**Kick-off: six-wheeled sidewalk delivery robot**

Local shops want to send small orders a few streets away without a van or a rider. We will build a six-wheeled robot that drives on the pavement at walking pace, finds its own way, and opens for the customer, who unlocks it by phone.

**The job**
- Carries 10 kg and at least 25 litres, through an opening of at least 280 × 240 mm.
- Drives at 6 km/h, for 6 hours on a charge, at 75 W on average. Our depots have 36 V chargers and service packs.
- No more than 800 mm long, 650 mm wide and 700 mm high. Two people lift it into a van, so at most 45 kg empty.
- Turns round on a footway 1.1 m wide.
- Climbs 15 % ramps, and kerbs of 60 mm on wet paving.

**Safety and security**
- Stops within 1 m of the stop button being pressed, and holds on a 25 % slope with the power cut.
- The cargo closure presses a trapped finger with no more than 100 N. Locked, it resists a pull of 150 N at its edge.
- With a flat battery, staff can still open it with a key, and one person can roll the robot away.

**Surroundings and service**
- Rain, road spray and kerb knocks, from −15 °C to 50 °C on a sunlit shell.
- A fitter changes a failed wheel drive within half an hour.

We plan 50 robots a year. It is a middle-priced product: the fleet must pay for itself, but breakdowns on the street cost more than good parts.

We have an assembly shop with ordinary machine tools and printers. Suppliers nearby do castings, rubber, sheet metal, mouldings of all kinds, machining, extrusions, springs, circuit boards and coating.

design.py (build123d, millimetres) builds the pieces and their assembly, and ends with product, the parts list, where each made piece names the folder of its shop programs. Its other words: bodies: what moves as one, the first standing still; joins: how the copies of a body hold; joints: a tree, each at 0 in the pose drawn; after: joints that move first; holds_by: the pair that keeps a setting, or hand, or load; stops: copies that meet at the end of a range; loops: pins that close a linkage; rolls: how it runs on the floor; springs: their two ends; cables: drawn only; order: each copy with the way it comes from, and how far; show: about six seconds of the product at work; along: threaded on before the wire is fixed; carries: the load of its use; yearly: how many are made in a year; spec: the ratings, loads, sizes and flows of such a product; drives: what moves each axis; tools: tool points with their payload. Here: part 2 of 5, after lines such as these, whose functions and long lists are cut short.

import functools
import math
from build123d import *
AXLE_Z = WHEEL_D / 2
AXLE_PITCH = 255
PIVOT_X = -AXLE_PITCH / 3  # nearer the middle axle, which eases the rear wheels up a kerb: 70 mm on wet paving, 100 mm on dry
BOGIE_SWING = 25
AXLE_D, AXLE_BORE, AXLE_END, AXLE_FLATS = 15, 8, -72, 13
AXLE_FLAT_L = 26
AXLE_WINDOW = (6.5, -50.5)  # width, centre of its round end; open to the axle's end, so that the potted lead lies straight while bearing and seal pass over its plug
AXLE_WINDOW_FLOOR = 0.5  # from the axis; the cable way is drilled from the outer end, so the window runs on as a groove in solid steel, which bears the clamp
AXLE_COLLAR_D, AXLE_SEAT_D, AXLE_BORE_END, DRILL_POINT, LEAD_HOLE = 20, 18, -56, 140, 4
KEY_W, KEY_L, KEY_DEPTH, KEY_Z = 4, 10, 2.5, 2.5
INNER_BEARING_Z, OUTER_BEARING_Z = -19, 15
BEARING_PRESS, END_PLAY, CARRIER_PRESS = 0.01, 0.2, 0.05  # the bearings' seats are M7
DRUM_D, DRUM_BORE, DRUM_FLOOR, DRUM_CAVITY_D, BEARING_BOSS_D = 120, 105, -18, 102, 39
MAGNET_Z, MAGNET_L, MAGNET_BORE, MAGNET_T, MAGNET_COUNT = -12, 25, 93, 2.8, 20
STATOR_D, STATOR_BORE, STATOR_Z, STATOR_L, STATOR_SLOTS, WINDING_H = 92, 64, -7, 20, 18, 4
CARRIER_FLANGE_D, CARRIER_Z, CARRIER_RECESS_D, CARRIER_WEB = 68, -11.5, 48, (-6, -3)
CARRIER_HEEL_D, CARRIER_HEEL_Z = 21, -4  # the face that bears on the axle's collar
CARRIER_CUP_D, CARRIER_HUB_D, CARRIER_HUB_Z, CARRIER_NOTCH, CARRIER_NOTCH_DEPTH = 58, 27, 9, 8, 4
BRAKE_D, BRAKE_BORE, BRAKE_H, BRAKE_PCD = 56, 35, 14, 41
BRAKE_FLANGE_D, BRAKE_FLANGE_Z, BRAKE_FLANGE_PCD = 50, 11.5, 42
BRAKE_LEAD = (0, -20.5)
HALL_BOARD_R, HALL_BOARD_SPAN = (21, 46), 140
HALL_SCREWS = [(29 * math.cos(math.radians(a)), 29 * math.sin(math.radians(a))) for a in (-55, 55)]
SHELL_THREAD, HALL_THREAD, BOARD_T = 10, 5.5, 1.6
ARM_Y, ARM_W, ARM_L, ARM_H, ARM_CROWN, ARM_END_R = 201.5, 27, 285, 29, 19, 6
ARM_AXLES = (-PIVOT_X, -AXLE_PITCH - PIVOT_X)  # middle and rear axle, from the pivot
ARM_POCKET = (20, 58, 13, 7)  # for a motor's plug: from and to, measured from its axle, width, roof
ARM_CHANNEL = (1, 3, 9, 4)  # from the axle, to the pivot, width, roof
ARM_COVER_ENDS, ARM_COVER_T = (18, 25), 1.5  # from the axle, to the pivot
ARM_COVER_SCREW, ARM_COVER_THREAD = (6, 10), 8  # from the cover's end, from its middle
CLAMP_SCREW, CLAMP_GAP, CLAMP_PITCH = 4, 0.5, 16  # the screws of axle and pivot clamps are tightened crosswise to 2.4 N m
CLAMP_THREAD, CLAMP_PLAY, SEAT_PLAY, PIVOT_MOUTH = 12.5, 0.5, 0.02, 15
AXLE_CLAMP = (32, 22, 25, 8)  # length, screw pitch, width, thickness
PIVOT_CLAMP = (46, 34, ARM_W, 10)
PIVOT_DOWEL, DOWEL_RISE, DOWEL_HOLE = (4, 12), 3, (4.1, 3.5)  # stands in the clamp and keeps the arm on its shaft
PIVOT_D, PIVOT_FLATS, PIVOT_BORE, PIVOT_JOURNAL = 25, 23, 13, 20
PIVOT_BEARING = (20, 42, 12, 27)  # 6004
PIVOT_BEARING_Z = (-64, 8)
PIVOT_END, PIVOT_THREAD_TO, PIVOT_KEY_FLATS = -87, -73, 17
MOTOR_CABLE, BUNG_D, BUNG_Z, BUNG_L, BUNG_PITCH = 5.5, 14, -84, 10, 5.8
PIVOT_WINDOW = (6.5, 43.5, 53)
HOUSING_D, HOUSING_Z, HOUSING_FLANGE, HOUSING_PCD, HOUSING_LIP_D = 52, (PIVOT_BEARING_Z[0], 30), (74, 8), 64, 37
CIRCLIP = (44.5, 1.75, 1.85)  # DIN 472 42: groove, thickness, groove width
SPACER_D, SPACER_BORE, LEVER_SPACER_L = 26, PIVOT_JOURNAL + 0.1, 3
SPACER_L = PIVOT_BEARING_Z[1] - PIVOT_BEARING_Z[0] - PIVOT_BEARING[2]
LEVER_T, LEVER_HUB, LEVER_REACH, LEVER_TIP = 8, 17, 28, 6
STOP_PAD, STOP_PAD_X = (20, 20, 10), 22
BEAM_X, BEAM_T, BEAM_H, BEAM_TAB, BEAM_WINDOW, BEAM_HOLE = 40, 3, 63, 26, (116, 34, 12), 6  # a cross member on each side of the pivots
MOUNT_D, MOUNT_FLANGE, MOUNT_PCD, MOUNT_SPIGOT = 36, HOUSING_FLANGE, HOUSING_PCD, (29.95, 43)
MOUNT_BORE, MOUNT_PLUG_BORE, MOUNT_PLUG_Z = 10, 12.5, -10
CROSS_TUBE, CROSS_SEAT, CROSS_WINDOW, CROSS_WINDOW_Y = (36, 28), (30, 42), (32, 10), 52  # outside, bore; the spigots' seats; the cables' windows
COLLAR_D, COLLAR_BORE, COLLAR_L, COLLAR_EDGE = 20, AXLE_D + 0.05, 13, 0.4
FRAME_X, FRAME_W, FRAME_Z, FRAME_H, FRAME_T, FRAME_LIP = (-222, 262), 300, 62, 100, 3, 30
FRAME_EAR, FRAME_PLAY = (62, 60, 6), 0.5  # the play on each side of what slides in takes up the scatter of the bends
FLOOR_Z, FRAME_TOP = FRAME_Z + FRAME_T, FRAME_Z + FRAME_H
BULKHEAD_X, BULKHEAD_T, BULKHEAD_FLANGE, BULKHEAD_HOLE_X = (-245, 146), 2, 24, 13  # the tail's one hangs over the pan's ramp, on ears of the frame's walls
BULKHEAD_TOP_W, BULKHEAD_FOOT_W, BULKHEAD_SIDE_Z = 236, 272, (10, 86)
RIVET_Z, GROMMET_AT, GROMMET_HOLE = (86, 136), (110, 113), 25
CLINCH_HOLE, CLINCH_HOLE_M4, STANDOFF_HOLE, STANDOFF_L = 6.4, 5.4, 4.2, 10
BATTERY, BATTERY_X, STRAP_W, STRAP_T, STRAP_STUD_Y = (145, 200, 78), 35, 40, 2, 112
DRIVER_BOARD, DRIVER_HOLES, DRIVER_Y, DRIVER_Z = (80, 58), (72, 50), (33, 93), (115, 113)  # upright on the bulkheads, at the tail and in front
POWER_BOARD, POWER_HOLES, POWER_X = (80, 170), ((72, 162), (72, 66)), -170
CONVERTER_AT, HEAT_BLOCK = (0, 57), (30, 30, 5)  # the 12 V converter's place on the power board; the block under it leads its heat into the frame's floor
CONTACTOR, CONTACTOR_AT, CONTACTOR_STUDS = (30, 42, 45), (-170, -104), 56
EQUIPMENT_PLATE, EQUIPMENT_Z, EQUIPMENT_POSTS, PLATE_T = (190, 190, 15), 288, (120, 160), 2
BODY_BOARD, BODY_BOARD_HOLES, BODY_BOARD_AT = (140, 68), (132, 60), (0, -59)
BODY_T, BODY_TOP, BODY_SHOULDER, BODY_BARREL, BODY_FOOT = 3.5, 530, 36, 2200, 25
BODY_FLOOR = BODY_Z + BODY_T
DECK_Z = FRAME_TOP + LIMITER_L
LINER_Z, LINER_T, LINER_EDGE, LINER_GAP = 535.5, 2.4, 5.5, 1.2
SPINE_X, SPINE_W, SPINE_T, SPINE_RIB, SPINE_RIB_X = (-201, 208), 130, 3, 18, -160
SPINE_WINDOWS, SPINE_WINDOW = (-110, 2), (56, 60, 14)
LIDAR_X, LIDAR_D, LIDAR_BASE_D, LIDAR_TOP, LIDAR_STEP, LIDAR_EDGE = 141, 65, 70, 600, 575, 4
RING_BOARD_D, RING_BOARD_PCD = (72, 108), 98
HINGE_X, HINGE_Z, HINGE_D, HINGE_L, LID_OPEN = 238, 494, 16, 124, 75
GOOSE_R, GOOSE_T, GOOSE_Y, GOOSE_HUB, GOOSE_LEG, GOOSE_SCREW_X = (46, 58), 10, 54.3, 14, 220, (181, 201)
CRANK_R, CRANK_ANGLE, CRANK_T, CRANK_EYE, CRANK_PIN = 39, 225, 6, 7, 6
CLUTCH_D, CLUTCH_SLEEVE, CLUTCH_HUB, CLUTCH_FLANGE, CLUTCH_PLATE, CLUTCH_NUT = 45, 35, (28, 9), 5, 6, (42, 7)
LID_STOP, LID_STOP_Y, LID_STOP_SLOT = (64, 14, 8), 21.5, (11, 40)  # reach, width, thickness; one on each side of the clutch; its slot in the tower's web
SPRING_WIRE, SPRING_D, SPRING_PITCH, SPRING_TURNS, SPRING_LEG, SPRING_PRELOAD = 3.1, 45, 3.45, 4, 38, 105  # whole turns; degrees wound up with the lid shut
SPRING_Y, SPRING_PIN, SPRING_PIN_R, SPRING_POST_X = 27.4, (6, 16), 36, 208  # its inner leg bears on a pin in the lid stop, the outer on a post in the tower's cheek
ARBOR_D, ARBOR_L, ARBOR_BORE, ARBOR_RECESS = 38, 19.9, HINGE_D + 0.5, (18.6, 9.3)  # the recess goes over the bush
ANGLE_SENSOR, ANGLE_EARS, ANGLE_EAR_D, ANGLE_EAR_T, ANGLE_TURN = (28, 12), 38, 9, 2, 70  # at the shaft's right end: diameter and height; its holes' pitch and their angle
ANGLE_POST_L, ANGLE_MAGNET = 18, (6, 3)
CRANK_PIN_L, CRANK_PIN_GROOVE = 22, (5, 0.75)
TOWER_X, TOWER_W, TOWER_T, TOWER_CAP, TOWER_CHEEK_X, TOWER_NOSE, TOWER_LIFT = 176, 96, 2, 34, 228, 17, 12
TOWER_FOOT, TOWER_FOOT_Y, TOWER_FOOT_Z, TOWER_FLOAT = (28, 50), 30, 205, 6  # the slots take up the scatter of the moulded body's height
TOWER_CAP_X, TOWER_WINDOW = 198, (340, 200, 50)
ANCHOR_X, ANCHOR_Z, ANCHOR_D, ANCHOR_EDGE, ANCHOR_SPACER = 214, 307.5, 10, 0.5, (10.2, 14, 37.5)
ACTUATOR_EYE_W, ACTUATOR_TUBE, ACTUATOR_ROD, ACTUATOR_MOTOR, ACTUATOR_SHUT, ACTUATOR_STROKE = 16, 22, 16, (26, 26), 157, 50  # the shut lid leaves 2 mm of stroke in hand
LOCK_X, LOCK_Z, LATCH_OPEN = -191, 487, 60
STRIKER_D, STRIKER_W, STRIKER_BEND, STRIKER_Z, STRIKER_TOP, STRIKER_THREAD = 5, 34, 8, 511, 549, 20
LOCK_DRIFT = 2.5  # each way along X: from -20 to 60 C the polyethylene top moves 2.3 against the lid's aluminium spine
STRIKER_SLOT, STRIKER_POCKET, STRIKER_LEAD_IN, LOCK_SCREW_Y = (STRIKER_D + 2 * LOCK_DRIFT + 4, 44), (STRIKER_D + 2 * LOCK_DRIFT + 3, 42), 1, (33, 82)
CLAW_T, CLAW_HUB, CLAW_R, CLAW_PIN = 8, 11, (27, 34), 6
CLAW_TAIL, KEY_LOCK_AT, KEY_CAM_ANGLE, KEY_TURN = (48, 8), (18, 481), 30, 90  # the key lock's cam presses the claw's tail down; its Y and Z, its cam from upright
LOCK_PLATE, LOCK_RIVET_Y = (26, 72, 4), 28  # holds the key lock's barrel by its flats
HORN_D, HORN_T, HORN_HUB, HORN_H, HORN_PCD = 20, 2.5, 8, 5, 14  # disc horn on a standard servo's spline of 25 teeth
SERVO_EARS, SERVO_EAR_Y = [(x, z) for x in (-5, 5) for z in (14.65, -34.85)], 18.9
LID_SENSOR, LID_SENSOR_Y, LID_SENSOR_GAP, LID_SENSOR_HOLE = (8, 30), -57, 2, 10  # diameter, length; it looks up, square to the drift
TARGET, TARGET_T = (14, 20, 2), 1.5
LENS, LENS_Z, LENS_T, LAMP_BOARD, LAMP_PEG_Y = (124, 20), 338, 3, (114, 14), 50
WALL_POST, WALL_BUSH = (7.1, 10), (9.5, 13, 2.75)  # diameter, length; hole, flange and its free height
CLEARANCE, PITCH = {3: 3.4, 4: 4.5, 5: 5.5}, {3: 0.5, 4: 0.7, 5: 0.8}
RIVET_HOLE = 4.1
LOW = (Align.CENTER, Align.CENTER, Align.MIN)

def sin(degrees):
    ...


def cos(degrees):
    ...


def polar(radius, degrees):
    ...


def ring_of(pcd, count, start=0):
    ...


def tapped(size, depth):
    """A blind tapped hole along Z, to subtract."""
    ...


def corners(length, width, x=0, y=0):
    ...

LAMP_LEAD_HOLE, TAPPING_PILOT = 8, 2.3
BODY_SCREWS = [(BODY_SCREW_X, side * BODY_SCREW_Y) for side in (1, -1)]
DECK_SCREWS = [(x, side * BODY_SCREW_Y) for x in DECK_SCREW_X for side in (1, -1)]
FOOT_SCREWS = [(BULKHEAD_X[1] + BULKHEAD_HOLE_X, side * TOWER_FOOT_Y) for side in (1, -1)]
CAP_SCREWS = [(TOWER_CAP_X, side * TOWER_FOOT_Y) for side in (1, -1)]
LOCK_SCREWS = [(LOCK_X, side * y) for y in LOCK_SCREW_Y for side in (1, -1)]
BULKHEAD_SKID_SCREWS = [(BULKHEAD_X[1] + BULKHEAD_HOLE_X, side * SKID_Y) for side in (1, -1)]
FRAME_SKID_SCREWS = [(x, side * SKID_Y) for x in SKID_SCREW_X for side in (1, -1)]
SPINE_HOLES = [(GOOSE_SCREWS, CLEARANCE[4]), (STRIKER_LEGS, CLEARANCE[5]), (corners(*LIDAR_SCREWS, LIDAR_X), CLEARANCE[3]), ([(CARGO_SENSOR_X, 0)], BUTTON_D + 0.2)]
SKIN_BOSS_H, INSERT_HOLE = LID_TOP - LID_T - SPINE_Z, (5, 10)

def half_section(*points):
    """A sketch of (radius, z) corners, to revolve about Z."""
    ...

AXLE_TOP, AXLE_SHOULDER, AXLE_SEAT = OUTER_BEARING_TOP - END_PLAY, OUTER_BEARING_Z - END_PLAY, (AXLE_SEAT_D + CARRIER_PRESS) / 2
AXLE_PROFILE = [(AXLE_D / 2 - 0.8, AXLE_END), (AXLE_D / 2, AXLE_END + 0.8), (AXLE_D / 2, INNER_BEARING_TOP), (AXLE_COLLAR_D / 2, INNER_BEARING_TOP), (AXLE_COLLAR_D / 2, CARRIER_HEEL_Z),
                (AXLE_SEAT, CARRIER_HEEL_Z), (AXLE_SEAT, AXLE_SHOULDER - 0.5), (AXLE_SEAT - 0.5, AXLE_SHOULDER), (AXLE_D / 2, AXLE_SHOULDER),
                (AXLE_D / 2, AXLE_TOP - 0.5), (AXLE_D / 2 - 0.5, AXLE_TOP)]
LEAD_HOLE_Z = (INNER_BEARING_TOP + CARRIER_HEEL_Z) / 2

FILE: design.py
def make_axle():
    width, high = AXLE_WINDOW
    tip = AXLE_BORE_END - AXLE_BORE / 2 / math.tan(math.radians(DRILL_POINT / 2))
    cable_way = [(AXLE_BORE / 2, AXLE_TOP), (AXLE_BORE / 2, AXLE_BORE_END), (0, tip)]  # the lead is potted in it
    with BuildPart() as axle:
        revolve(half_section((0, AXLE_END), *AXLE_PROFILE, *cable_way), axis=Axis.Z)
        with Locations((0, 0, AXLE_END)):
            with Locations((0, AXLE_FLATS / 2 + 2), (0, -AXLE_FLATS / 2 - 2)):
                Box(AXLE_D, 4, AXLE_FLAT_L, align=LOW, mode=Mode.SUBTRACT)
        with BuildSketch(Plane.YZ.offset(AXLE_WINDOW_FLOOR)):  # the cable turns into the arm here
            with Locations((0, (AXLE_END + high) / 2)):
                SlotCenterToCenter(high - AXLE_END, width, rotation=90)
        extrude(amount=AXLE_D, mode=Mode.SUBTRACT)
        with Locations(Location((0, 0, LEAD_HOLE_Z), (0, 90, 0))):
            Cylinder(LEAD_HOLE / 2, 2 * AXLE_COLLAR_D, mode=Mode.SUBTRACT)
        with BuildSketch(Plane.YZ.offset(AXLE_SEAT_D / 2 - KEY_DEPTH)):  # DIN 6885 keyway
            with Locations((0, KEY_Z)):
                SlotOverall(KEY_L, KEY_W, rotation=90)
        extrude(amount=KEY_W, mode=Mode.SUBTRACT)
    return axle.part


CARRIER_TOP, CARRIER_SEAT = STATOR_Z + STATOR_L, STATOR_BORE / 2 - 0.02
CARRIER_KEYWAY = AXLE_SEAT_D / 2 + 1.8
CARRIER_RECESS = [(CARRIER_RECESS_D / 2, CARRIER_Z), (CARRIER_RECESS_D / 2, CARRIER_WEB[0]), (CARRIER_HEEL_D / 2 + 2, CARRIER_WEB[0]), (CARRIER_HEEL_D / 2, CARRIER_HEEL_Z), (AXLE_SEAT_D / 2 + 0.4, CARRIER_HEEL_Z)]


def make_stator_carrier():
    with BuildPart() as carrier:
        revolve(half_section(*CARRIER_RECESS[::-1], (CARRIER_FLANGE_D / 2, CARRIER_Z), (CARRIER_FLANGE_D / 2, STATOR_Z),
                             (CARRIER_SEAT, STATOR_Z), (CARRIER_SEAT, CARRIER_TOP - 0.5), (CARRIER_SEAT - 0.5, CARRIER_TOP), (CARRIER_CUP_D / 2, CARRIER_TOP), (CARRIER_CUP_D / 2, CARRIER_WEB[1]), (CARRIER_HUB_D / 2, CARRIER_WEB[1]),
                             (CARRIER_HUB_D / 2, CARRIER_HUB_Z), (AXLE_SEAT_D / 2, CARRIER_HUB_Z), (AXLE_SEAT_D / 2, CARRIER_HEEL_Z + 0.4)), axis=Axis.Z)
        Box(CARRIER_KEYWAY, KEY_W, 40, align=(Align.MIN, Align.CENTER, Align.CENTER), mode=Mode.SUBTRACT)
        with Locations((-CARRIER_FLANGE_D / 2, 0, CARRIER_Z)):  # way for the phase leads
            Box(CARRIER_FLANGE_D / 2, CARRIER_NOTCH, 2 * CARRIER_NOTCH_DEPTH, mode=Mode.SUBTRACT)
        with Locations(ring_of(BRAKE_PCD, 3, 90)):
            Hole(CLEARANCE[3] / 2)
        with Locations(BRAKE_LEAD):
            Hole(LEAD_HOLE / 2)
        with Locations([(x, y, CARRIER_Z) for x, y in HALL_SCREWS]):
            add(tapped(3, HALL_THREAD), mode=Mode.SUBTRACT)
    return carrier.part


def make_stator():
    """Wound lamination stack, 18 teeth."""
    with BuildPart() as stator:
        with BuildSketch(Plane.XY.offset(STATOR_Z)):
            Circle(STATOR_D / 2)
            Circle(STATOR_BORE / 2, mode=Mode.SUBTRACT)
            with PolarLocations(STATOR_D / 2, STATOR_SLOTS, 180 / STATOR_SLOTS):
                Rectangle(18, 2, mode=Mode.SUBTRACT)
        extrude(amount=STATOR_L)
        with Locations((0, 0, STATOR_Z + STATOR_L / 2)):
            with PolarLocations(40, STATOR_SLOTS):
                Box(8, 10, STATOR_L + 2 * WINDING_H)
    return stator.part


def make_magnet_ring():
    """Steel ring with its 20 magnets."""
    with BuildPart() as ring:
        with BuildSketch():
            Circle(MAGNET_BORE / 2 + MAGNET_T)
            Circle(MAGNET_BORE / 2, mode=Mode.SUBTRACT)
            with PolarLocations(MAGNET_BORE / 2, MAGNET_COUNT):
                Rectangle(4 * MAGNET_T, 1.5, mode=Mode.SUBTRACT)
        extrude(amount=MAGNET_L)
        add(tube(MAGNET_BORE + 2 * MAGNET_T, DRUM_BORE - 0.06, MAGNET_L))
    return ring.part


def make_brake_body():
    with BuildPart() as body:
        add(tube(BRAKE_BORE, BRAKE_D, BRAKE_H))
        with Locations(ring_of(BRAKE_PCD, 3, 90)):
            Cylinder(1.5, 7, align=LOW, mode=Mode.SUBTRACT)
    return body.part


def make_brake_rotor():
    with BuildPart() as rotor:
        revolve(half_section((14.5, 3), (BRAKE_BORE / 2 - 0.3, 3), (BRAKE_BORE / 2 - 0.3, BRAKE_FLANGE_Z), (BRAKE_FLANGE_D / 2, BRAKE_FLANGE_Z), (BRAKE_FLANGE_D / 2, OUTER_BEARING_Z), (14.5, OUTER_BEARING_Z)), axis=Axis.Z)
        with Locations(ring_of(BRAKE_FLANGE_PCD, 3)):
            Hole(1.5)
    return rotor.part


def make_hall_board():
    with BuildPart() as board:
        with BuildSketch():
            with BuildLine():
                inner, outer = (CenterArc((0, 0), radius, -HALL_BOARD_SPAN / 2, HALL_BOARD_SPAN) for radius in HALL_BOARD_R)
                Line(inner @ 0, outer @ 0)
                Line(inner @ 1, outer @ 1)
            make_face()
            with Locations(HALL_SCREWS):
                Circle(1.6, mode=Mode.SUBTRACT)
        extrude(amount=BOARD_T)
    return board.part


# ---------------------------------------------------------------- Bogie and front mount

AXLE_STEP, PIVOT_STEP = CLAMP_GAP - AXLE_FLATS / 2, CLAMP_GAP - PIVOT_FLATS / 2
ARM_SEATS = [(0, PIVOT_D, PIVOT_CLAMP, PIVOT_STEP), *[(x, AXLE_D, AXLE_CLAMP, AXLE_STEP) for x in ARM_AXLES]]
ARM_NOSE, ARM_TAIL = (x + math.copysign((ARM_L - AXLE_PITCH) / 2, x) for x in ARM_AXLES)


def from_axle(axle, distance):
    """A place along the arm, that far from an axle toward the pivot."""
    return axle - math.copysign(distance, axle)


# Both as (one end, the other, width, roof)
ARM_POCKETS = [(from_axle(x, ARM_POCKET[0]), from_axle(x, ARM_POCKET[1]), *ARM_POCKET[2:]) for x in ARM_AXLES]
ARM_CHANNELS = [(from_axle(x, ARM_CHANNEL[0]), math.copysign(ARM_CHANNEL[1], x), *ARM_CHANNEL[2:]) for x in ARM_AXLES]
ARM_COVERS = [sorted((from_axle(x, ARM_COVER_ENDS[0]), math.copysign(ARM_COVER_ENDS[1], x))) for x in ARM_AXLES]
ARM_COVER_HOLES = [at for start, end in ARM_COVERS for at in ((start + ARM_COVER_SCREW[0], ARM_COVER_SCREW[1]), (end - ARM_COVER_SCREW[0], -ARM_COVER_SCREW[1]))]


def arm_blank():
    """The arm seen from the side."""
    with BuildSketch() as sketch:
        Polygon((ARM_TAIL, -ARM_H / 2), (ARM_NOSE, -ARM_H / 2), (ARM_NOSE, ARM_H / 2), (0, ARM_CROWN), (ARM_TAIL, ARM_H / 2), align=None)
        fillet(sketch.vertices().group_by(Axis.Y)[-2], ARM_END_R)
        fillet(sketch.vertices().sort_by(Axis.Y)[-1], 400)
    return sketch.sketch


def pocket_corner(width):
    return min(6, width / 2 - 0.1)


def make_bogie_arm():
    side_view, low = arm_blank(), -ARM_H / 2
    with BuildPart() as arm:
        with BuildSketch(Plane.XZ):
            add(side_view)
            for x, diameter, (length, *_), step in ARM_SEATS:
                with Locations((x, 0)):
                    Circle((diameter + SEAT_PLAY) / 2, mode=Mode.SUBTRACT)
                with Locations((x, step)):  # for the clamp
                    Rectangle(length + 2 * CLAMP_PLAY, ARM_H, align=(Align.CENTER, Align.MAX), mode=Mode.SUBTRACT)
            Rectangle(PIVOT_MOUTH, ARM_H, align=(Align.CENTER, Align.MAX), mode=Mode.SUBTRACT)  # blunts the bore's edges
        extrude(amount=ARM_W / 2, both=True)
        for start, end, width, roof in ARM_POCKETS + ARM_CHANNELS:
            with BuildSketch(Plane.XY.offset(roof)):
                with Locations(((start + end) / 2, 0)):
                    RectangleRounded(abs(end - start), width, pocket_corner(width))
            extrude(amount=-2 * ARM_H, mode=Mode.SUBTRACT)
        for x, _, (_, pitch, *_), step in ARM_SEATS:
            with Locations([(u, v, step) for u, v in corners(pitch, CLAMP_PITCH, x)]):
                add(tapped(CLAMP_SCREW, CLAMP_THREAD), mode=Mode.SUBTRACT)
        with Locations([(x, y, low) for x, y in ARM_COVER_HOLES]):
            add(tapped(3, ARM_COVER_THREAD), mode=Mode.SUBTRACT)
    return arm.part


def clamp(length, pitch, width, thickness):
    with BuildPart() as block:
        with BuildSketch():
            RectangleRounded(length, width, 2)
            with Locations(corners(pitch, CLAMP_PITCH)):
                Circle(CLEARANCE[CLAMP_SCREW] / 2, mode=Mode.SUBTRACT)
        extrude(amount=-thickness)
    return block.part


def make_axle_clamp():
    return clamp(*AXLE_CLAMP)


def make_pivot_clamp():
    plain = clamp(*PIVOT_CLAMP)
    with BuildPart() as block:
        add(plain)
        Hole(PIVOT_DOWEL[0] / 2)
    return block.part


def channel_cover(start, end):
    with BuildPart() as cover:
        with BuildSketch():
            with Locations(((start + end) / 2, 0)):
                RectangleRounded(end - start, ARM_W, 2)
            with Locations([(x, y) for x, y in ARM_COVER_HOLES if start < x < end]):
                Circle(CLEARANCE[3] / 2, mode=Mode.SUBTRACT)
        extrude(amount=-ARM_COVER_T)
    return cover.part


def make_short_arm_cover():
    return channel_cover(*ARM_COVERS[0])


def make_arm_cover():
    return channel_cover(*ARM_COVERS[1])


SEAT_Z = ARM_Y - FRAME_W / 2  # middle of the clamps, from the frame's wall
PIVOT_TOP, PIVOT_SHOULDER = SEAT_Z + ARM_W / 2, PIVOT_BEARING_Z[1] + PIVOT_BEARING[2]
PIVOT_BORE_END, PIVOT_FLAT_FROM = PIVOT_WINDOW[2] + 4, SEAT_Z - ARM_W / 2
LEVER_Z = PIVOT_BEARING_Z[0] - LEVER_SPACER_L - LEVER_T
PIVOT_KEY_TO = LEVER_Z + LEVER_T + 1
PIVOT_PROFILE = [(PIVOT_JOURNAL / 2 - 1, PIVOT_END), (PIVOT_JOURNAL / 2, PIVOT_END + 1), (PIVOT_JOURNAL / 2, PIVOT_SHOULDER), (PIVOT_D / 2 - 0.6, PIVOT_SHOULDER), (PIVOT_D / 2, PIVOT_SHOULDER + 1.5),
                 (PIVOT_D / 2, PIVOT_TOP - 0.8), (PIVOT_D / 2 - 0.8, PIVOT_TOP)]


def make_pivot_shaft():
    width, low, high = PIVOT_WINDOW
    with BuildPart() as shaft:
        revolve(half_section((0, PIVOT_END), *PIVOT_PROFILE, (0, PIVOT_TOP)), axis=Axis.Z)
        with Locations((0, 0, PIVOT_END)):
            Cylinder(PIVOT_BORE / 2, PIVOT_BORE_END - PIVOT_END, align=LOW, mode=Mode.SUBTRACT)
            with Locations((0, PIVOT_KEY_FLATS / 2 + 2), (0, -PIVOT_KEY_FLATS / 2 - 2)):  # drive the stop lever
                Box(PIVOT_JOURNAL, 4, PIVOT_KEY_TO - PIVOT_END, align=LOW, mode=Mode.SUBTRACT)
        with Locations((0, PIVOT_FLATS / 2 + 2, PIVOT_FLAT_FROM)):  # for the clamp
            Box(PIVOT_D, 4, 2 * ARM_W, align=LOW, mode=Mode.SUBTRACT)
        with Locations(Location((0, PIVOT_FLATS / 2, SEAT_Z), (-90, 0, 0))):
            Hole(DOWEL_HOLE[0] / 2, DOWEL_HOLE[1])
        with BuildSketch(Plane.YZ):  # the two motor cables enter here
            with Locations((0, (low + high) / 2)):
                SlotCenterToCenter(high - low, width, rotation=90)
        extrude(amount=PIVOT_D, both=True, mode=Mode.SUBTRACT)
    return shaft.part


HOUSING_OUTSIDE = [(HOUSING_D / 2 - 1, HOUSING_Z[0]), (HOUSING_D / 2, HOUSING_Z[0] + 1), (HOUSING_D / 2, 0), (HOUSING_FLANGE[0] / 2, 0), (HOUSING_FLANGE[0] / 2, HOUSING_FLANGE[1]),
                   (HOUSING_D / 2, HOUSING_FLANGE[1]), (HOUSING_D / 2, HOUSING_Z[1] - 1), (HOUSING_D / 2 - 1, HOUSING_Z[1])]
HOUSING_SEAT = (PIVOT_BEARING[1] - BEARING_PRESS) / 2
HOUSING_OUTER_SEAT = [(HOUSING_SEAT + 0.6, HOUSING_Z[1]), (HOUSING_SEAT, HOUSING_Z[1] - 1), (HOUSING_SEAT, PIVOT_BEARING_Z[1]), (HOUSING_LIP_D / 2, PIVOT_BEARING_Z[1])]
HOUSING_RELIEF = PIVOT_BEARING_Z[0] + PIVOT_BEARING[2] + 0.5  # the outer bearing alone locates the shaft
HOUSING_INNER_SEAT = [(HOUSING_SEAT + 0.6, HOUSING_Z[0]), (HOUSING_SEAT, HOUSING_Z[0] + 1), (HOUSING_SEAT, HOUSING_RELIEF), (HOUSING_LIP_D / 2, HOUSING_RELIEF)]


def make_pivot_housing():
    with BuildPart() as housing:
        revolve(half_section(*HOUSING_OUTSIDE, *HOUSING_OUTER_SEAT, *HOUSING_INNER_SEAT[::-1]), axis=Axis.Z)
        with Locations((0, 0, PIVOT_SHOULDER)):
            Cylinder(CIRCLIP[0] / 2, CIRCLIP[2], align=LOW, mode=Mode.SUBTRACT)
        with Locations(ring_of(HOUSING_PCD, 4, 45)):
            Hole(2.5)
    return housing.part


def make_pivot_bung():
    """Seals the shaft's bore round the two motor cables; drawn at its free size."""
    with BuildPart() as bung:
        Cylinder(BUNG_D / 2, BUNG_L, align=LOW)
        with GridLocations(BUNG_PITCH, 0, 2, 1):
            Hole(MOTOR_CABLE / 2)
    return bung.part


def make_pivot_spacer():
    return tube(SPACER_BORE, SPACER_D, SPACER_L)


def make_lever_spacer():
    return tube(SPACER_BORE, SPACER_D, LEVER_SPACER_L)

LEVER_DROP = (AXLE_Z - FLOOR_Z - STOP_PAD[2] - LEVER_TIP - LEVER_REACH * sin(BOGIE_SWING)) / cos(BOGIE_SWING)


def make_stop_lever():  # its Y points down
    with BuildPart() as lever:
        with BuildSketch():
            for side in (1, -1):
                tip = Vector(side * LEVER_REACH, LEVER_DROP)
                lean = math.degrees(math.acos((LEVER_HUB - LEVER_TIP) / tip.length))
                ways = [tip.normalized().rotate(Axis.Z, turn) for turn in (-lean, lean)]
                Polygon(ways[0] * LEVER_HUB, tip + ways[0] * LEVER_TIP, tip + ways[1] * LEVER_TIP, ways[1] * LEVER_HUB, align=None)
                with Locations(tip):
                    Circle(LEVER_TIP)
            Circle(LEVER_HUB)
            with BuildSketch(mode=Mode.SUBTRACT):
                Circle(PIVOT_JOURNAL / 2 + 0.1)
                with Locations([(0, side * (PIVOT_KEY_FLATS / 2 + 0.1 + 2)) for side in (1, -1)]):
                    Rectangle(PIVOT_JOURNAL, 4, mode=Mode.SUBTRACT)
        extrude(amount=LEVER_T)
    return lever.part


def make_stop_pad():
    with BuildPart() as pad:
        with BuildSketch():
            RectangleRounded(*STOP_PAD[:2], 3)
        extrude(amount=STOP_PAD[2])
    return pad.part


MOUNT_TOP, MOUNT_SEAT = SEAT_Z + AXLE_CLAMP[2] / 2, SEAT_Z - ARM_W / 2
MOUNT_OUTSIDE = [(MOUNT_SPIGOT[0] / 2 - 0.8, -MOUNT_SPIGOT[1]), (MOUNT_SPIGOT[0] / 2, 0.8 - MOUNT_SPIGOT[1]), (MOUNT_SPIGOT[0] / 2, 0), (MOUNT_FLANGE[0] / 2, 0), (MOUNT_FLANGE[0] / 2, MOUNT_FLANGE[1]),
                 (MOUNT_D / 2, MOUNT_FLANGE[1]), (MOUNT_D / 2, MOUNT_TOP - 1), (MOUNT_D / 2 - 1, MOUNT_TOP)]
MOUNT_INSIDE = [(AXLE_D / 2 + 0.51, MOUNT_TOP), (AXLE_D / 2 + 0.01, MOUNT_TOP - 0.5), (AXLE_D / 2 + 0.01, MOUNT_SEAT), (MOUNT_PLUG_BORE / 2, MOUNT_SEAT),
                (MOUNT_PLUG_BORE / 2, MOUNT_PLUG_Z), (MOUNT_BORE / 2, MOUNT_PLUG_Z - 0.45), (MOUNT_BORE / 2, -MOUNT_SPIGOT[1])]


def make_front_mount():  # its Y points down
    with BuildPart() as mount:
        revolve(half_section(*MOUNT_OUTSIDE, *MOUNT_INSIDE), axis=Axis.Z)
        with Locations((0, -AXLE_STEP, MOUNT_SEAT)):
            Box(MOUNT_D, MOUNT_D, MOUNT_TOP, align=(Align.CENTER, Align.MIN, Align.MIN), mode=Mode.SUBTRACT)
        with Locations([Location((x, -AXLE_STEP, z), (90, 0, 0)) for x, z in corners(AXLE_CLAMP[1], CLAMP_PITCH, 0, SEAT_Z)]):
            add(tapped(CLAMP_SCREW, CLAMP_THREAD), mode=Mode.SUBTRACT)
        with Locations(ring_of(MOUNT_PCD, 4, 45)):
            Hole(2.5)
    return mount.part


CROSS_L = FRAME_W - 2 * FRAME_T - 0.6
CROSS_BORE = [(CROSS_SEAT[0] / 2 + 0.8, CROSS_L / 2), (CROSS_SEAT[0] / 2, CROSS_L / 2 - 0.8), (CROSS_SEAT[0] / 2, CROSS_L / 2 - CROSS_SEAT[1]), (CROSS_TUBE[1] / 2, CROSS_L / 2 - CROSS_SEAT[1])]


def make_cross_tube():  # makes one stiff axle of the two front mounts; its Y points down
    with BuildPart() as cross:
        half = [*CROSS_BORE[::-1], (CROSS_TUBE[0] / 2, CROSS_L / 2)]
        revolve(half_section(*[(r, -z) for r, z in half], *half[::-1]), axis=Axis.Z)
        with BuildSketch(Plane.XZ):  # the motor cables leave here
            with Locations((0, CROSS_WINDOW_Y), (0, -CROSS_WINDOW_Y)):
                SlotOverall(*CROSS_WINDOW, rotation=90)
        extrude(amount=CROSS_TUBE[0], mode=Mode.SUBTRACT)
    return cross.part


def make_axle_collar():
    with BuildPart() as collar:
        add(tube(COLLAR_BORE, COLLAR_D, COLLAR_L))
        chamfer(collar.edges().filter_by(GeomType.CIRCLE).group_by(Axis.Z)[-1], COLLAR_EDGE)
    return collar.part


# ---------------------------------------------------------------- Bent sheet

def bend(start, end, out, up, thickness):
    """A quarter bend of inside radius one thickness: it leaves the inner face's edge start-end along out, and turns toward up."""
    start, along = Vector(start), Vector(end) - Vector(start)
    centre = start + Vector(up) * thickness
    across = Plane(centre, out, Vector(out).cross(Vector(up)))
    with BuildPart() as corner:
        with BuildSketch(across):
            Circle(2 * thickness)
            Circle(thickness, mode=Mode.SUBTRACT)
            Rectangle(3 * thickness, 3 * thickness, align=(Align.MIN, Align.MAX), mode=Mode.INTERSECT)
        extrude(amount=along.length, dir=along.normalized())
    return corner.part


FLOOR_POSTS = [post for holes in POWER_HOLES for post in corners(*holes, POWER_X)]
STRAP_STUDS = [(BATTERY_X, side * STRAP_STUD_Y) for side in (1, -1)]
FLOOR_STUDS = STRAP_STUDS + [(CONTACTOR_AT[0] + side * CONTACTOR_STUDS / 2, CONTACTOR_AT[1]) for side in (1, -1)]
RIVETS = [(x + BULKHEAD_HOLE_X, z) for x in BULKHEAD_X for z in RIVET_Z]
FRAME_ROOM = FRAME_W / 2 - FRAME_T - FRAME_PLAY  # half the width of what slides in


def make_frame():  # a channel with inward lips
    t, (rear, front), half = FRAME_T, FRAME_X, FRAME_W / 2
    axle = AXLE_Z - FRAME_Z
    with BuildPart() as frame:
        with BuildSketch(Plane.YZ.offset(rear)):
            with Locations((0, FRAME_H / 2)):
                RectangleRounded(FRAME_W, FRAME_H, 2 * t)
                RectangleRounded(FRAME_W - 2 * t, FRAME_H - 2 * t, t, mode=Mode.SUBTRACT)
            with Locations((0, FRAME_H)):
                Rectangle(FRAME_W - 2 * FRAME_LIP, 4 * t, mode=Mode.SUBTRACT)
        extrude(amount=front - rear)
        with BuildSketch(Plane.XZ.offset(-half), Plane.XZ.offset(half - t)):  # ears for the front mounts and the tail bulkhead
            with Locations((AXLE_PITCH, axle)):
                RectangleRounded(*FRAME_EAR)
            with Locations((rear, t + sum(BULKHEAD_SIDE_Z) / 2)):
                RectangleRounded(2 * (rear - BULKHEAD_X[0]), BULKHEAD_SIDE_Z[1] - BULKHEAD_SIDE_Z[0], FRAME_EAR[2])
        extrude(amount=t)
        with BuildSketch(Plane.XZ):
            for x, spigot, pcd in ((AXLE_PITCH, MOUNT_SPIGOT[0], MOUNT_PCD), (PIVOT_X, HOUSING_D, HOUSING_PCD)):
                with Locations((x, axle)):
                    Circle(spigot / 2 + 0.15)
                    with Locations(ring_of(pcd, 4, 45)):
                        Circle(CLEARANCE[5] / 2)
            with Locations([(x, z - FRAME_Z) for x, z in RIVETS]):
                Circle(RIVET_HOLE / 2)
        extrude(amount=half, both=True, mode=Mode.SUBTRACT)
        for places, diameter in ((FLOOR_POSTS, STANDOFF_HOLE), (FLOOR_STUDS, 4), (BULKHEAD_SKID_SCREWS, CLEARANCE[5]), (FRAME_SKID_SCREWS, CLINCH_HOLE)):
            with Locations(places):
                Cylinder(diameter / 2, 4 * t, mode=Mode.SUBTRACT)
        with Locations([(x, y, FRAME_H) for x, y in BODY_SCREWS + DECK_SCREWS]):
            Hole(CLINCH_HOLE / 2, 2 * t)
    return frame.part


def driver_posts(ys, z):
    return [post for y in ys for side in (1, -1) for post in corners(*DRIVER_HOLES[::-1], side * y, z - FLOOR_Z)]


def bulkhead(web_holes, top_holes=(), foot_holes=()):
    """A web with flanges that point forward; it has a foot if that has holes. web_holes: (places, diameter)."""
    t, half, height = BULKHEAD_T, FRAME_ROOM, FRAME_TOP - FLOOR_Z
    low, high = BULKHEAD_SIDE_Z
    top, foot, leg = BULKHEAD_TOP_W / 2, BULKHEAD_FOOT_W / 2, BULKHEAD_FLANGE - 2 * t
    web = [(foot, low - 2), (half - 2 * t - 2, low), (half - 2 * t, low), (half - 2 * t, high), (half - 2 * t - 2, high), (top, high + 4), (top, height - 2 * t)]
    bends = [bend((t, -top, height - 2 * t), (t, top, height - 2 * t), (0, 0, 1), (1, 0, 0), t),
             *[bend((t, side * (half - 2 * t), low), (t, side * (half - 2 * t), high), (0, side, 0), (1, 0, 0), t) for side in (1, -1)]]
    flanges = [(height - t, BULKHEAD_TOP_W, top_holes)]
    if foot_holes:
        web.insert(0, (foot, 2 * t))
        bends.append(bend((t, -foot, 2 * t), (t, foot, 2 * t), (0, 0, -1), (1, 0, 0), t))
        flanges.append((0, BULKHEAD_FOOT_W, foot_holes))
    with BuildPart() as plate:
        with BuildSketch(Plane.YZ):
            Polygon(*web, *[(-y, z) for y, z in web[::-1]], align=None)
            for places, diameter in web_holes:
                with Locations(places):
                    Circle(diameter / 2, mode=Mode.SUBTRACT)
        extrude(amount=t)
        add(bends)
        for z, width, holes in flanges:
            with BuildSketch(Plane.XY.offset(z)):
                with Locations((2 * t + leg / 2, 0)):
                    Rectangle(leg, width)
                for _, y in holes:
                    with Locations((BULKHEAD_HOLE_X, y)):
                        Circle(CLINCH_HOLE / 2, mode=Mode.SUBTRACT)
            extrude(amount=t)
        with BuildSketch(Plane.XZ.offset(-half), Plane.XZ.offset(half - t)):
            with Locations((2 * t + leg / 2, (low + high) / 2)):
                Rectangle(leg, high - low)
            with Locations([(BULKHEAD_HOLE_X, z - FLOOR_Z) for z in RIVET_Z]):  # drilled through the frame's holes
                Circle(RIVET_HOLE / 2, mode=Mode.SUBTRACT)
        extrude(amount=t)
    return plate.part


def make_bulkhead():
    grommets = [(side * GROMMET_AT[0], GROMMET_AT[1] - FLOOR_Z) for side in (1, -1)]
    return bulkhead([(driver_posts(DRIVER_Y[:1], DRIVER_Z[1]), STANDOFF_HOLE), (grommets, GROMMET_HOLE)], FOOT_SCREWS, BULKHEAD_SKID_SCREWS)


def make_tail_bulkhead():
    return bulkhead([(driver_posts(DRIVER_Y, DRIVER_Z[0]), STANDOFF_HOLE)])


def make_pivot_beam():  # its tabs lie under the pivots' flange screws; the origin is on the pivots' axis
    t, half, leg = BEAM_T, FRAME_ROOM, BEAM_TAB - 2 * BEAM_T
    bends = [bend((t - BEAM_X, side * (half - 2 * t), -BEAM_H / 2), (t - BEAM_X, side * (half - 2 * t), BEAM_H / 2), (0, side, 0), (1, 0, 0), t) for side in (1, -1)]
    with BuildPart() as beam:
        with BuildSketch(Plane.YZ.offset(-BEAM_X)):
            Rectangle(2 * (half - 2 * t), BEAM_H)
            RectangleRounded(*BEAM_WINDOW, mode=Mode.SUBTRACT)
        extrude(amount=t)
        add(bends)
        with BuildSketch(Plane.XZ.offset(-half), Plane.XZ.offset(half - t)):
            with Locations((2 * t + leg / 2 - BEAM_X, 0)):
                Rectangle(leg, BEAM_H)
            Circle(HOUSING_D / 2 + 0.3, mode=Mode.SUBTRACT)
            with Locations(ring_of(HOUSING_PCD, 4, 45)):
                Circle(BEAM_HOLE / 2, mode=Mode.SUBTRACT)
        extrude(amount=t)
    return beam.part


STRAP_SINK = 3  # the strap lies in a groove of the pack's case


def make_battery_strap():
    t, half, top = STRAP_T, BATTERY[1] / 2 + 0.5, BATTERY[2] - STRAP_SINK
    inner = [(STRAP_STUD_Y + 7, 0), (half, 0), (half, top)]
    outer = [(half + t, top + t), (half + t, t), (STRAP_STUD_Y + 7, t)]
    with BuildPart() as strap:
        with BuildSketch(Plane.YZ) as hat:
            Polygon(*outer[::-1], *[(-y, z) for y, z in outer + inner], *inner[::-1], align=None)
            for point, radius in ((inner[1], 2 * t), (inner[2], t), (outer[0], 2 * t), (outer[1], t)):
                fillet([v for v in hat.vertices() if math.dist((abs(v.X), v.Y), point) < 0.01], radius)
        extrude(amount=STRAP_W / 2, both=True)
        with Locations((0, STRAP_STUD_Y), (0, -STRAP_STUD_Y)):
            Hole(CLEARANCE[4] / 2)
    return strap.part


def make_heat_block():  # from flat bar
    with BuildPart() as block:
        Box(*HEAT_BLOCK, align=LOW)
    return block.part


TOWER_H = BODY_TOP - BODY_T - BODY_FLOOR
BUSH = (HINGE_D, 18, 12, 24, 1)  # bore, outside, length, flange and its thickness
SPRING_POST_Z = HINGE_Z - (SPRING_D + SPRING_WIRE + WALL_POST[0]) / 2
ANGLE_POSTS = [(HINGE_X + x, HINGE_Z + z) for x, z in ring_of(ANGLE_EARS, 2, ANGLE_TURN)]


def make_hinge_tower():  # hangs from the body's top
    t, half, flap = TOWER_T, TOWER_W / 2, TOWER_W / 2 - 8
    low, high = TOWER_LIFT, TOWER_H - 2 * t - 4
    hinge, cheek = (HINGE_X - TOWER_X, HINGE_Z - BODY_FLOOR), TOWER_CHEEK_X - TOWER_X
    web = [(half - 2 * t, low), (half - 2 * t, high), (flap, high), (flap, TOWER_H - 2 * t)]
    bends = [bend((t, -flap, TOWER_H - 2 * t), (t, flap, TOWER_H - 2 * t), (0, 0, 1), (1, 0, 0), t),
             *[bend((t, side * (half - 2 * t), low), (t, side * (half - 2 * t), high), (0, side, 0), (1, 0, 0), t) for side in (1, -1)]]
    with BuildPart() as tower:
        with BuildSketch(Plane.YZ):
            Polygon(*web, *[(-y, z) for y, z in web[::-1]], align=None)
            with Locations([(side * TOWER_FOOT_Y, TOWER_FOOT_Z - BODY_FLOOR) for side in (1, -1)]):
                Circle(CLINCH_HOLE / 2, mode=Mode.SUBTRACT)
            with Locations((0, TOWER_WINDOW[0] - BODY_FLOOR)):
                SlotOverall(*TOWER_WINDOW[1:], rotation=90, mode=Mode.SUBTRACT)
            with Locations([(side * LID_STOP_Y, hinge[1] + LID_STOP[1] / 2) for side in (1, -1)]):  # the lid stops meet these slots' upper edges
                RectangleRounded(*LID_STOP_SLOT, 1, align=(Align.CENTER, Align.MAX), mode=Mode.SUBTRACT)
        extrude(amount=t)
        add(bends)
        with BuildSketch(Plane.XY.offset(TOWER_H - t)):  # cap
            with Locations((2 * t, 0)):
                Rectangle(TOWER_CAP - 2 * t, 2 * flap, align=(Align.MIN, Align.CENTER))
            with Locations([(x - TOWER_X, y) for x, y in CAP_SCREWS]):
                Circle(CLINCH_HOLE_M4 / 2, mode=Mode.SUBTRACT)
        extrude(amount=t)
        with BuildSketch(Plane.XZ.offset(-half), Plane.XZ.offset(half - t)):  # cheeks
            Polygon((2 * t, low), (20, low), (cheek, ANCHOR_Z - BODY_FLOOR - 20), (cheek, hinge[1] - 45), (hinge[0] + TOWER_NOSE, hinge[1] - 12), (hinge[0] + TOWER_NOSE, high - 6), (hinge[0] + TOWER_NOSE - 6, high), (2 * t, high), align=None)
            with Locations(hinge):
                Circle(BUSH[1] / 2, mode=Mode.SUBTRACT)
            with Locations((ANCHOR_X - TOWER_X, ANCHOR_Z - BODY_FLOOR)):
                Circle(CLEARANCE[5] / 2, mode=Mode.SUBTRACT)
            with Locations((SPRING_POST_X - TOWER_X, SPRING_POST_Z - BODY_FLOOR)):
                Circle(WALL_POST[0] / 2, mode=Mode.SUBTRACT)
        extrude(amount=t)
        with BuildSketch(Plane.XZ.offset(half - t)):  # the right cheek carries the angle sensor
            with Locations([(x - TOWER_X, z - BODY_FLOOR) for x, z in ANGLE_POSTS]):
                Circle(STANDOFF_HOLE / 2)
        extrude(amount=t, mode=Mode.SUBTRACT)
    return tower.part


def make_tower_foot():
    t, (reach, height), width = TOWER_T, TOWER_FOOT, TOWER_W - 8
    corner = bend((-t, -width / 2, 2 * t), (-t, width / 2, 2 * t), (0, 0, -1), (-1, 0, 0), t)
    with BuildPart() as foot:
        with BuildSketch():
            with Locations((-2 * t, 0)):
                Rectangle(reach - 2 * t, width, align=(Align.MAX, Align.CENTER))
            with Locations([(x - TOWER_X, y) for x, y in FOOT_SCREWS]):
                Circle(CLEARANCE[5] / 2, mode=Mode.SUBTRACT)
        extrude(amount=t)
        add(corner)
        with BuildSketch(Plane.YZ):
            with Locations((0, 2 * t)):
                Rectangle(width, height - 2 * t, align=(Align.CENTER, Align.MIN))
            with Locations([(side * TOWER_FOOT_Y, TOWER_FOOT_Z - DECK_Z) for side in (1, -1)]):
                SlotCenterToCenter(2 * TOWER_FLOAT, CLEARANCE[5], rotation=90, mode=Mode.SUBTRACT)
        extrude(amount=-t)
    return foot.part


RING_POSTS = [(LIDAR_X + x, y) for x, y in ring_of(RING_BOARD_PCD, 3)]


def make_lid_spine():  # a channel that ties the hinge arms, the lidar and the striker together
    t, (rear, front), half = SPINE_T, SPINE_X, SPINE_W / 2 - 2 * SPINE_T
    edge = [(front, half), (SPINE_RIB_X, half), (SPINE_RIB_X, half - 4), (rear, 32)]
    bends = [bend((SPINE_RIB_X, side * half, t), (front, side * half, t), (0, side, 0), (0, 0, 1), t) for side in (1, -1)]
    with BuildPart() as spine:
        with BuildSketch():
            Polygon(*edge, *[(x, -y) for x, y in edge[::-1]], align=None)
            with Locations([(x, 0) for x in SPINE_WINDOWS]):
                RectangleRounded(*SPINE_WINDOW, mode=Mode.SUBTRACT)
            for places, diameter in (*SPINE_HOLES, (RING_POSTS, STANDOFF_HOLE)):
                with Locations(places):
                    Circle(diameter / 2, mode=Mode.SUBTRACT)
        extrude(amount=t)
        add(bends)
        with Locations([((SPINE_RIB_X + front) / 2, side * (SPINE_W - t) / 2, 2 * t) for side in (1, -1)]):
            Box(front - SPINE_RIB_X, t, SPINE_RIB - 2 * t, align=LOW)
    return spine.part


# ---------------------------------------------------------------- Lid hinge and latch

HINGE_PIN, STOP_PIN, HINGE_SHAFT_D, HINGE_EDGE = 4, 5, HINGE_D - 0.04, 0.6
CLUTCH_PIN_Y = CRANK_T / 2 + CLUTCH_FLANGE + CLUTCH_HUB[1] / 2
HINGE_CROSS_HOLES = ((GOOSE_Y, HINGE_PIN, 90), (LID_STOP_Y, STOP_PIN, LID_OPEN + 90), (-CLUTCH_PIN_Y, HINGE_PIN, 0), (-LID_STOP_Y, STOP_PIN, LID_OPEN + 90), (-GOOSE_Y, HINGE_PIN, 90))  # place, diameter, angle
MAGNET_POCKET = ANGLE_MAGNET[0] + 0.1


def make_hinge_shaft():  # from cold-drawn bar
    with BuildPart() as shaft:
        Cylinder(HINGE_SHAFT_D / 2, HINGE_L)
        chamfer(shaft.edges().filter_by(GeomType.CIRCLE), HINGE_EDGE)
        for z, diameter, angle in HINGE_CROSS_HOLES:
            with Locations(Plane((0, 0, z), z_dir=(*polar(1, angle), 0))):
                Cylinder(diameter / 2, 2 * HINGE_D, mode=Mode.SUBTRACT)
        with Locations((0, 0, HINGE_L / 2)):
            Hole(MAGNET_POCKET / 2, ANGLE_MAGNET[1])
    return shaft.part


GOOSE_TOP, GOOSE_THREAD = LINER_Z - HINGE_Z, 9


def make_hinge_arm():
    """A gooseneck, concentric with the hinge where it passes the body's notch. Its X points forward, its Y up."""
    inner, outer = GOOSE_R
    heel, nose = GOOSE_SCREW_X[0] - 6 - HINGE_X, GOOSE_SCREW_X[1] + 6 - HINGE_X
    with BuildPart() as arm:
        with BuildSketch() as side:
            with BuildLine():
                chin = (nose, math.sqrt(inner ** 2 - nose ** 2))
                ThreePointArc(chin, (-inner, 0), polar(inner, GOOSE_LEG))
                Line(polar(inner, GOOSE_LEG), polar(outer, GOOSE_LEG))
                RadiusArc(polar(outer, GOOSE_LEG), (-outer, 0), outer)
                Polyline((-outer, 0), (heel, GOOSE_TOP - 16), (heel, GOOSE_TOP), (nose, GOOSE_TOP), chin)
            make_face()
            with Locations(Location((0, 0), GOOSE_LEG)):
                with Locations((outer / 2, 0)):
                    SlotOverall(outer, outer - inner)
            Circle(GOOSE_HUB)
            Circle(HINGE_D / 2, mode=Mode.SUBTRACT)
        extrude(amount=GOOSE_T / 2, both=True)
        with Locations(Rotation(90, 0, 0)):
            Cylinder(HINGE_PIN / 2, 2 * GOOSE_HUB, mode=Mode.SUBTRACT)
        with Locations([Location((x - HINGE_X, GOOSE_TOP, 0), (90, 0, 0)) for x in GOOSE_SCREW_X]):
            add(tapped(4, GOOSE_THREAD), mode=Mode.SUBTRACT)
    return arm.part


def make_lid_crank():
    """Lies between the linings of the slip clutch."""
    hub, eye = CLUTCH_D / 2, Vector(polar(CRANK_R, CRANK_ANGLE))
    lean = math.degrees(math.acos((hub - CRANK_EYE) / CRANK_R))
    ways = [Vector(polar(1, CRANK_ANGLE + turn)) for turn in (-lean, lean)]
    with BuildPart() as crank:
        with BuildSketch():
            Circle(hub)
            Polygon(ways[0] * hub, eye + ways[0] * CRANK_EYE, eye + ways[1] * CRANK_EYE, ways[1] * hub, align=None)
            with Locations(eye):
                Circle(CRANK_EYE)
                Circle(CRANK_PIN / 2, mode=Mode.SUBTRACT)
            Circle(CLUTCH_SLEEVE / 2 + 0.15, mode=Mode.SUBTRACT)
        extrude(amount=CRANK_T / 2, both=True)
    return crank.part


def make_lid_stop():
    """Points along -X when the lid is open."""
    reach, width, thickness = LID_STOP
    with BuildPart() as stop:
        with BuildSketch():
            RectangleRounded(reach, width, 1, align=(Align.MAX, Align.CENTER))
            Circle(GOOSE_HUB)
            Circle(HINGE_D / 2, mode=Mode.SUBTRACT)
            with Locations((-SPRING_PIN_R, 0)):
                Circle(SPRING_PIN[0] / 2, mode=Mode.SUBTRACT)
        extrude(amount=thickness / 2, both=True)
        with Locations(Rotation(90, 0, 0)):
            Cylinder(STOP_PIN / 2, 3 * GOOSE_HUB, mode=Mode.SUBTRACT)
    return stop.part


# Round the hinge as the side view shows it: the coil starts under the shaft, and ends where its inner leg leaves for the pin.
SPRING_START = 270
SPRING_END = 180 + LID_OPEN - math.degrees(math.acos((SPRING_D + SPRING_WIRE + SPRING_PIN[0]) / 2 / SPRING_PIN_R))
SPRING_WRAP = 360 * SPRING_TURNS + (SPRING_END - SPRING_START) % 360
SPRING_L = SPRING_PITCH * SPRING_WRAP / 360


def spring_legs(side):
    """Where the outer and the inner leg leave the coil, each along its plane's Z. X points forward, Y up and Z to the right, from the inner end of the coil."""
    return [Plane((*polar(SPRING_D / 2, angle), z), z_dir=(*polar(1, angle + way), 0)) for angle, way, z in ((SPRING_START, -90, -side * SPRING_L), (SPRING_END, 90, 0))]


def lid_spring(side):
    """As it sits with the lid shut; shutting winds it tighter."""
    legs, foot = spring_legs(side), Plane((0, 0, -side * SPRING_L), x_dir=(*polar(1, SPRING_START), 0), z_dir=(0, 0, side))
    with BuildPart() as spring:
        with BuildSketch(legs[0]):
            Circle(SPRING_WIRE / 2)
        sweep(path=foot * Edge.make_helix(SPRING_PITCH, SPRING_L, SPRING_D / 2, lefthand=side < 0), is_frenet=True)
        with BuildSketch(*legs):
            Circle(SPRING_WIRE / 2)
        extrude(amount=SPRING_LEG)
    return spring.part


def make_left_lid_spring():
    return lid_spring(1)


def make_right_lid_spring():
    return lid_spring(-1)


def make_spring_arbor():
    with BuildPart() as arbor:
        Cylinder(ARBOR_D / 2, ARBOR_L, align=LOW)
        with Locations((0, 0, ARBOR_L)):
            CounterBoreHole(ARBOR_BORE / 2, ARBOR_RECESS[0] / 2, ARBOR_RECESS[1])
        chamfer(arbor.edges().group_by(Axis.Z)[0] + arbor.edges().group_by(Axis.Z)[-1], 0.5)
    return arbor.part


ANCHOR_L, ANCHOR_THREAD = TOWER_W - 2 * TOWER_T, 10
CRANK_PIN_D, CRANK_CLIP_Z = CRANK_PIN - 0.05, ACTUATOR_ROD / 2 + 0.3


def make_anchor_bar():  # from quenched and tempered bar
    with BuildPart() as bar:
        Cylinder(ANCHOR_D / 2, ANCHOR_L)
        chamfer(bar.edges().filter_by(GeomType.CIRCLE), ANCHOR_EDGE)
        for turn in (0, 180):
            with Locations(Rotation(turn, 0, 0)):
                with Locations((0, 0, -ANCHOR_L / 2)):
                    add(tapped(5, ANCHOR_THREAD), mode=Mode.SUBTRACT)
    return bar.part


def make_anchor_spacer():
    return tube(*ANCHOR_SPACER)


def make_crank_pin():  # from quenched and tempered bar
    with BuildPart() as pin:
        Cylinder(CRANK_PIN_D / 2, CRANK_PIN_L)
        chamfer(pin.edges().filter_by(GeomType.CIRCLE), ANCHOR_EDGE)
        with Locations([Rot(turn, 0, 0) * Pos(0, 0, CRANK_CLIP_Z) for turn in (0, 180)]):
            add(tube(CRANK_PIN_GROOVE[0], CRANK_PIN, CRANK_PIN_GROOVE[1]), mode=Mode.SUBTRACT)  # DIN 6799 5
    return pin.part


def make_claw():
    """The hook is concentric with the pivot, so that a pull on the lid does not turn the servo. Its X points forward, its Y up."""
    inner, outer = CLAW_R
    throat, tip, land, ramp = -STRIKER_D / 2 - LOCK_DRIFT - 1, 70, 85, 3.5
    with BuildPart() as claw:
        with BuildSketch():
            with BuildLine():
                crook = (throat, math.sqrt(inner ** 2 - throat ** 2))
                RadiusArc(polar(outer, 116), polar(outer, tip), outer)
                Line(polar(outer, tip), polar(inner + ramp, tip))
                Line(polar(inner + ramp, tip), polar(inner, land))  # draws the lid down onto its gasket
                RadiusArc(polar(inner, land), crook, -inner)
                Polyline(crook, (throat, 15), polar(CLAW_HUB, 30))
                ThreePointArc(polar(CLAW_HUB, 30), (0, -CLAW_HUB), polar(CLAW_HUB, 190))
                Line(polar(CLAW_HUB, 190), polar(outer, 116))
            make_face()
            with Locations((-CLAW_TAIL[0] / 2, 0)):
                SlotCenterToCenter(*CLAW_TAIL)
            Circle(CLAW_PIN / 2 + 0.025, mode=Mode.SUBTRACT)
        extrude(amount=CLAW_T / 2, both=True)
        with Locations(ring_of(HORN_PCD, 2)):
            Hole(1.5)
    return claw.part


def make_striker():
    half, rise = STRIKER_W / 2, STRIKER_TOP - STRIKER_Z
    with BuildPart() as striker:
        with BuildLine(Plane.YZ) as path:
            FilletPolyline((half, rise), (half, 0), (-half, 0), (-half, rise), radius=STRIKER_BEND)
        with BuildSketch(Plane.XY.offset(rise)):
            with Locations((0, half)):
                Circle(STRIKER_D / 2)
        sweep(path=path.wire())
    return striker.part


LOCK_TOP, LOCK_BAR = BODY_TOP - BODY_T - LOCK_Z, STRIKER_Z - LOCK_Z
LOCK_WING_T, SENSOR_NUT, SENSOR_TRAP = 12, (13, 4), (13.4, 4.3)  # across the flats, height


def make_lock_housing():
    """Hangs under the body's top; the origin is the claw's pivot."""
    slot, wing, floor = CLAW_T + 1.2, LOCK_SCREW_Y[1] + 8, -33.5
    with BuildPart() as housing:
        with BuildSketch(Plane.YZ.offset(-14)) as face:
            Polygon((SERVO_EAR_Y, -40), (SERVO_EAR_Y, 19), (24, 19), (24, LOCK_TOP - LOCK_WING_T), (wing, LOCK_TOP - LOCK_WING_T), (wing, LOCK_TOP), (-wing, LOCK_TOP),
                    (-wing, LOCK_TOP - LOCK_WING_T), (-24, LOCK_TOP - LOCK_WING_T), (-20, -22), (-8, -40), align=None)
            fillet(face.vertices().filter_by_position(Axis.Y, -41, LOCK_TOP - 1), 1.5)
        extrude(amount=26)
        with Locations((0, 0, floor)):
            Box(60, slot, CLAW_R[1] + 1 - floor, align=LOW, mode=Mode.SUBTRACT)  # the claw swings here
        with BuildSketch(Plane.XY.offset(LOCK_BAR - STRIKER_D / 2 - 1)):  # the striker drops in here
            RectangleRounded(*STRIKER_POCKET, 4)
        extrude(amount=LOCK_TOP, mode=Mode.SUBTRACT)
        chamfer(housing.faces().sort_by(Axis.Z)[-1].inner_wires().edges(), STRIKER_LEAD_IN)
        with Locations((0, slot / 2 - 0.1, -10.1)):
            Box(21, 20, 41.4, align=(Align.CENTER, Align.MIN, Align.CENTER), mode=Mode.SUBTRACT)  # standard servo
        with Locations([Location((x, SERVO_EAR_Y, z), (90, 0, 0)) for x, z in SERVO_EARS]):
            Cylinder(TAPPING_PILOT / 2, 8, align=LOW, mode=Mode.SUBTRACT)
        with Locations(Rotation(90, 0, 0)):
            Cylinder(CLAW_PIN / 2 + 0.05, 30, align=LOW, mode=Mode.SUBTRACT)
        with BuildSketch(Plane.XY.offset(LOCK_TOP)):  # trap for the lid sensor's upper nut
            with Locations((0, LID_SENSOR_Y)):
                RegularPolygon(SENSOR_TRAP[0] / 2, 6, major_radius=False)
        extrude(amount=-SENSOR_TRAP[1], mode=Mode.SUBTRACT)
        with Locations((0, LID_SENSOR_Y, LOCK_TOP)):
            Hole(LID_SENSOR[0] / 2 + 0.15)
        with Locations([(0, y, LOCK_TOP) for _, y in LOCK_SCREWS]):
            Hole(INSERT_HOLE[0] / 2, INSERT_HOLE[1])
    return housing.part


def make_sensor_target():
    """Bonded under the lid's liner, over the lid sensor."""
    with BuildPart() as target:
        with BuildSketch():
            RectangleRounded(*TARGET)
        extrude(amount=TARGET_T)
    return target.part


def make_lock_plate():
    """Riveted inside the tail's wall, with the cam lock's double-D hole. Its X points up."""
    thread, flats, _ = KEY_LOCK
    with BuildPart() as plate:
        with BuildSketch():
            RectangleRounded(*LOCK_PLATE)
            with BuildSketch(mode=Mode.SUBTRACT):
                Circle(thread / 2 + 0.1)
                Rectangle(2 * thread, flats + 0.2, mode=Mode.INTERSECT)
            with Locations((0, LOCK_RIVET_Y), (0, -LOCK_RIVET_Y)):
                Circle(RIVET_HOLE / 2, mode=Mode.SUBTRACT)
        extrude(amount=PLATE_T)
    return plate.part


# ---------------------------------------------------------------- Circuit boards, bare

def oblong_board(size, *patterns):
    with BuildPart() as board:
        with BuildSketch():
            RectangleRounded(*size, 3)
            with Locations([hole for pattern in patterns for hole in corners(*pattern)]):
                Circle(1.6, mode=Mode.SUBTRACT)
        extrude(amount=BOARD_T)
    return board.part


def make_driver_board():
    return oblong_board(DRIVER_BOARD, DRIVER_HOLES)


def make_power_board():
    return oblong_board(POWER_BOARD, *POWER_HOLES)


def make_body_board():
    return oblong_board(BODY_BOARD, BODY_BOARD_HOLES)


def make_lamp_board():
    with BuildPart() as board:
        with BuildSketch():
            SlotOverall(*LAMP_BOARD, rotation=90)
            with Locations((0, LAMP_PEG_Y), (0, -LAMP_PEG_Y)):
                Circle(1.6, mode=Mode.SUBTRACT)
        extrude(amount=BOARD_T)
    return board.part


def make_ring_board():
    with BuildPart() as board:
        add(tube(*RING_BOARD_D, BOARD_T))
        with Locations(ring_of(RING_BOARD_PCD, 3)):
            Hole(1.6)
    return board.part

# ---------------------------------------------------------------- Bought parts

def tube(bore, outside, length):
    with BuildPart() as ring:
        Cylinder(outside / 2, length, align=LOW)
        Hole(bore / 2)
    return ring.part


SCREW_HEADS = {"ISO4762": {4: (7, 4, 3), 5: (8.5, 5, 4)}, "ISO7380": {3: (5.7, 1.65, 2), 4: (7.6, 2.2, 2.5), 5: (9.5, 2.75, 3)}, "ISO10642": {3: (6.72, 1.86, 2), 5: (11.2, 3.1, 3)}}  # across, high, key


@functools.cache
def make_screw(standard, size, length):
    head, height, key = SCREW_HEADS[standard][size]
    crown = {"ISO4762": [(size / 2, 0), (head / 2, 0), (head / 2, 0.9 * height), (0.45 * head, height), (0, height)],
             "ISO7380": [(size / 2, 0), (head / 2, 0), (head / 2, 0.15 * height), (0.4 * head, 0.65 * height), (0.25 * head, height), (0, height)],
             "ISO10642": [(size / 2, -height), (head / 2, 0), (0, 0)]}[standard]
    with BuildPart() as screw:
        revolve(half_section((0, -length), (0.38 * size, -length), (size / 2, 0.12 * size - length), *crown), axis=Axis.Z)
        with BuildSketch(Plane.XY.offset(crown[-1][1])):
            RegularPolygon(key / 2, 6, major_radius=False)
        extrude(amount=-0.6 * height, mode=Mode.SUBTRACT)
    return screw.part


def make_tapping_screw():
    with BuildPart() as screw:
        revolve(half_section((0, -9.5), (0.3, -9.5), (1.45, -7.2), (1.45, 0), (2.75, 0), (2.75, 1.4), (1.8, 2.4), (0, 2.4)), axis=Axis.Z)
        with Locations((0, 0, 2.4)):
            Box(3, 0.7, 2.4, mode=Mode.SUBTRACT)
            Box(0.7, 3, 2.4, mode=Mode.SUBTRACT)
    return screw.part


def make_nut(size, flats, height):
    with BuildPart() as nut:
        with BuildSketch():
            RegularPolygon(flats / 2, 6, major_radius=False)
            Circle(size / 2, mode=Mode.SUBTRACT)
        extrude(amount=height)
    return nut.part


def turned(*points):
    with BuildPart() as piece:
        revolve(half_section(*points), axis=Axis.Z)
    return piece.part
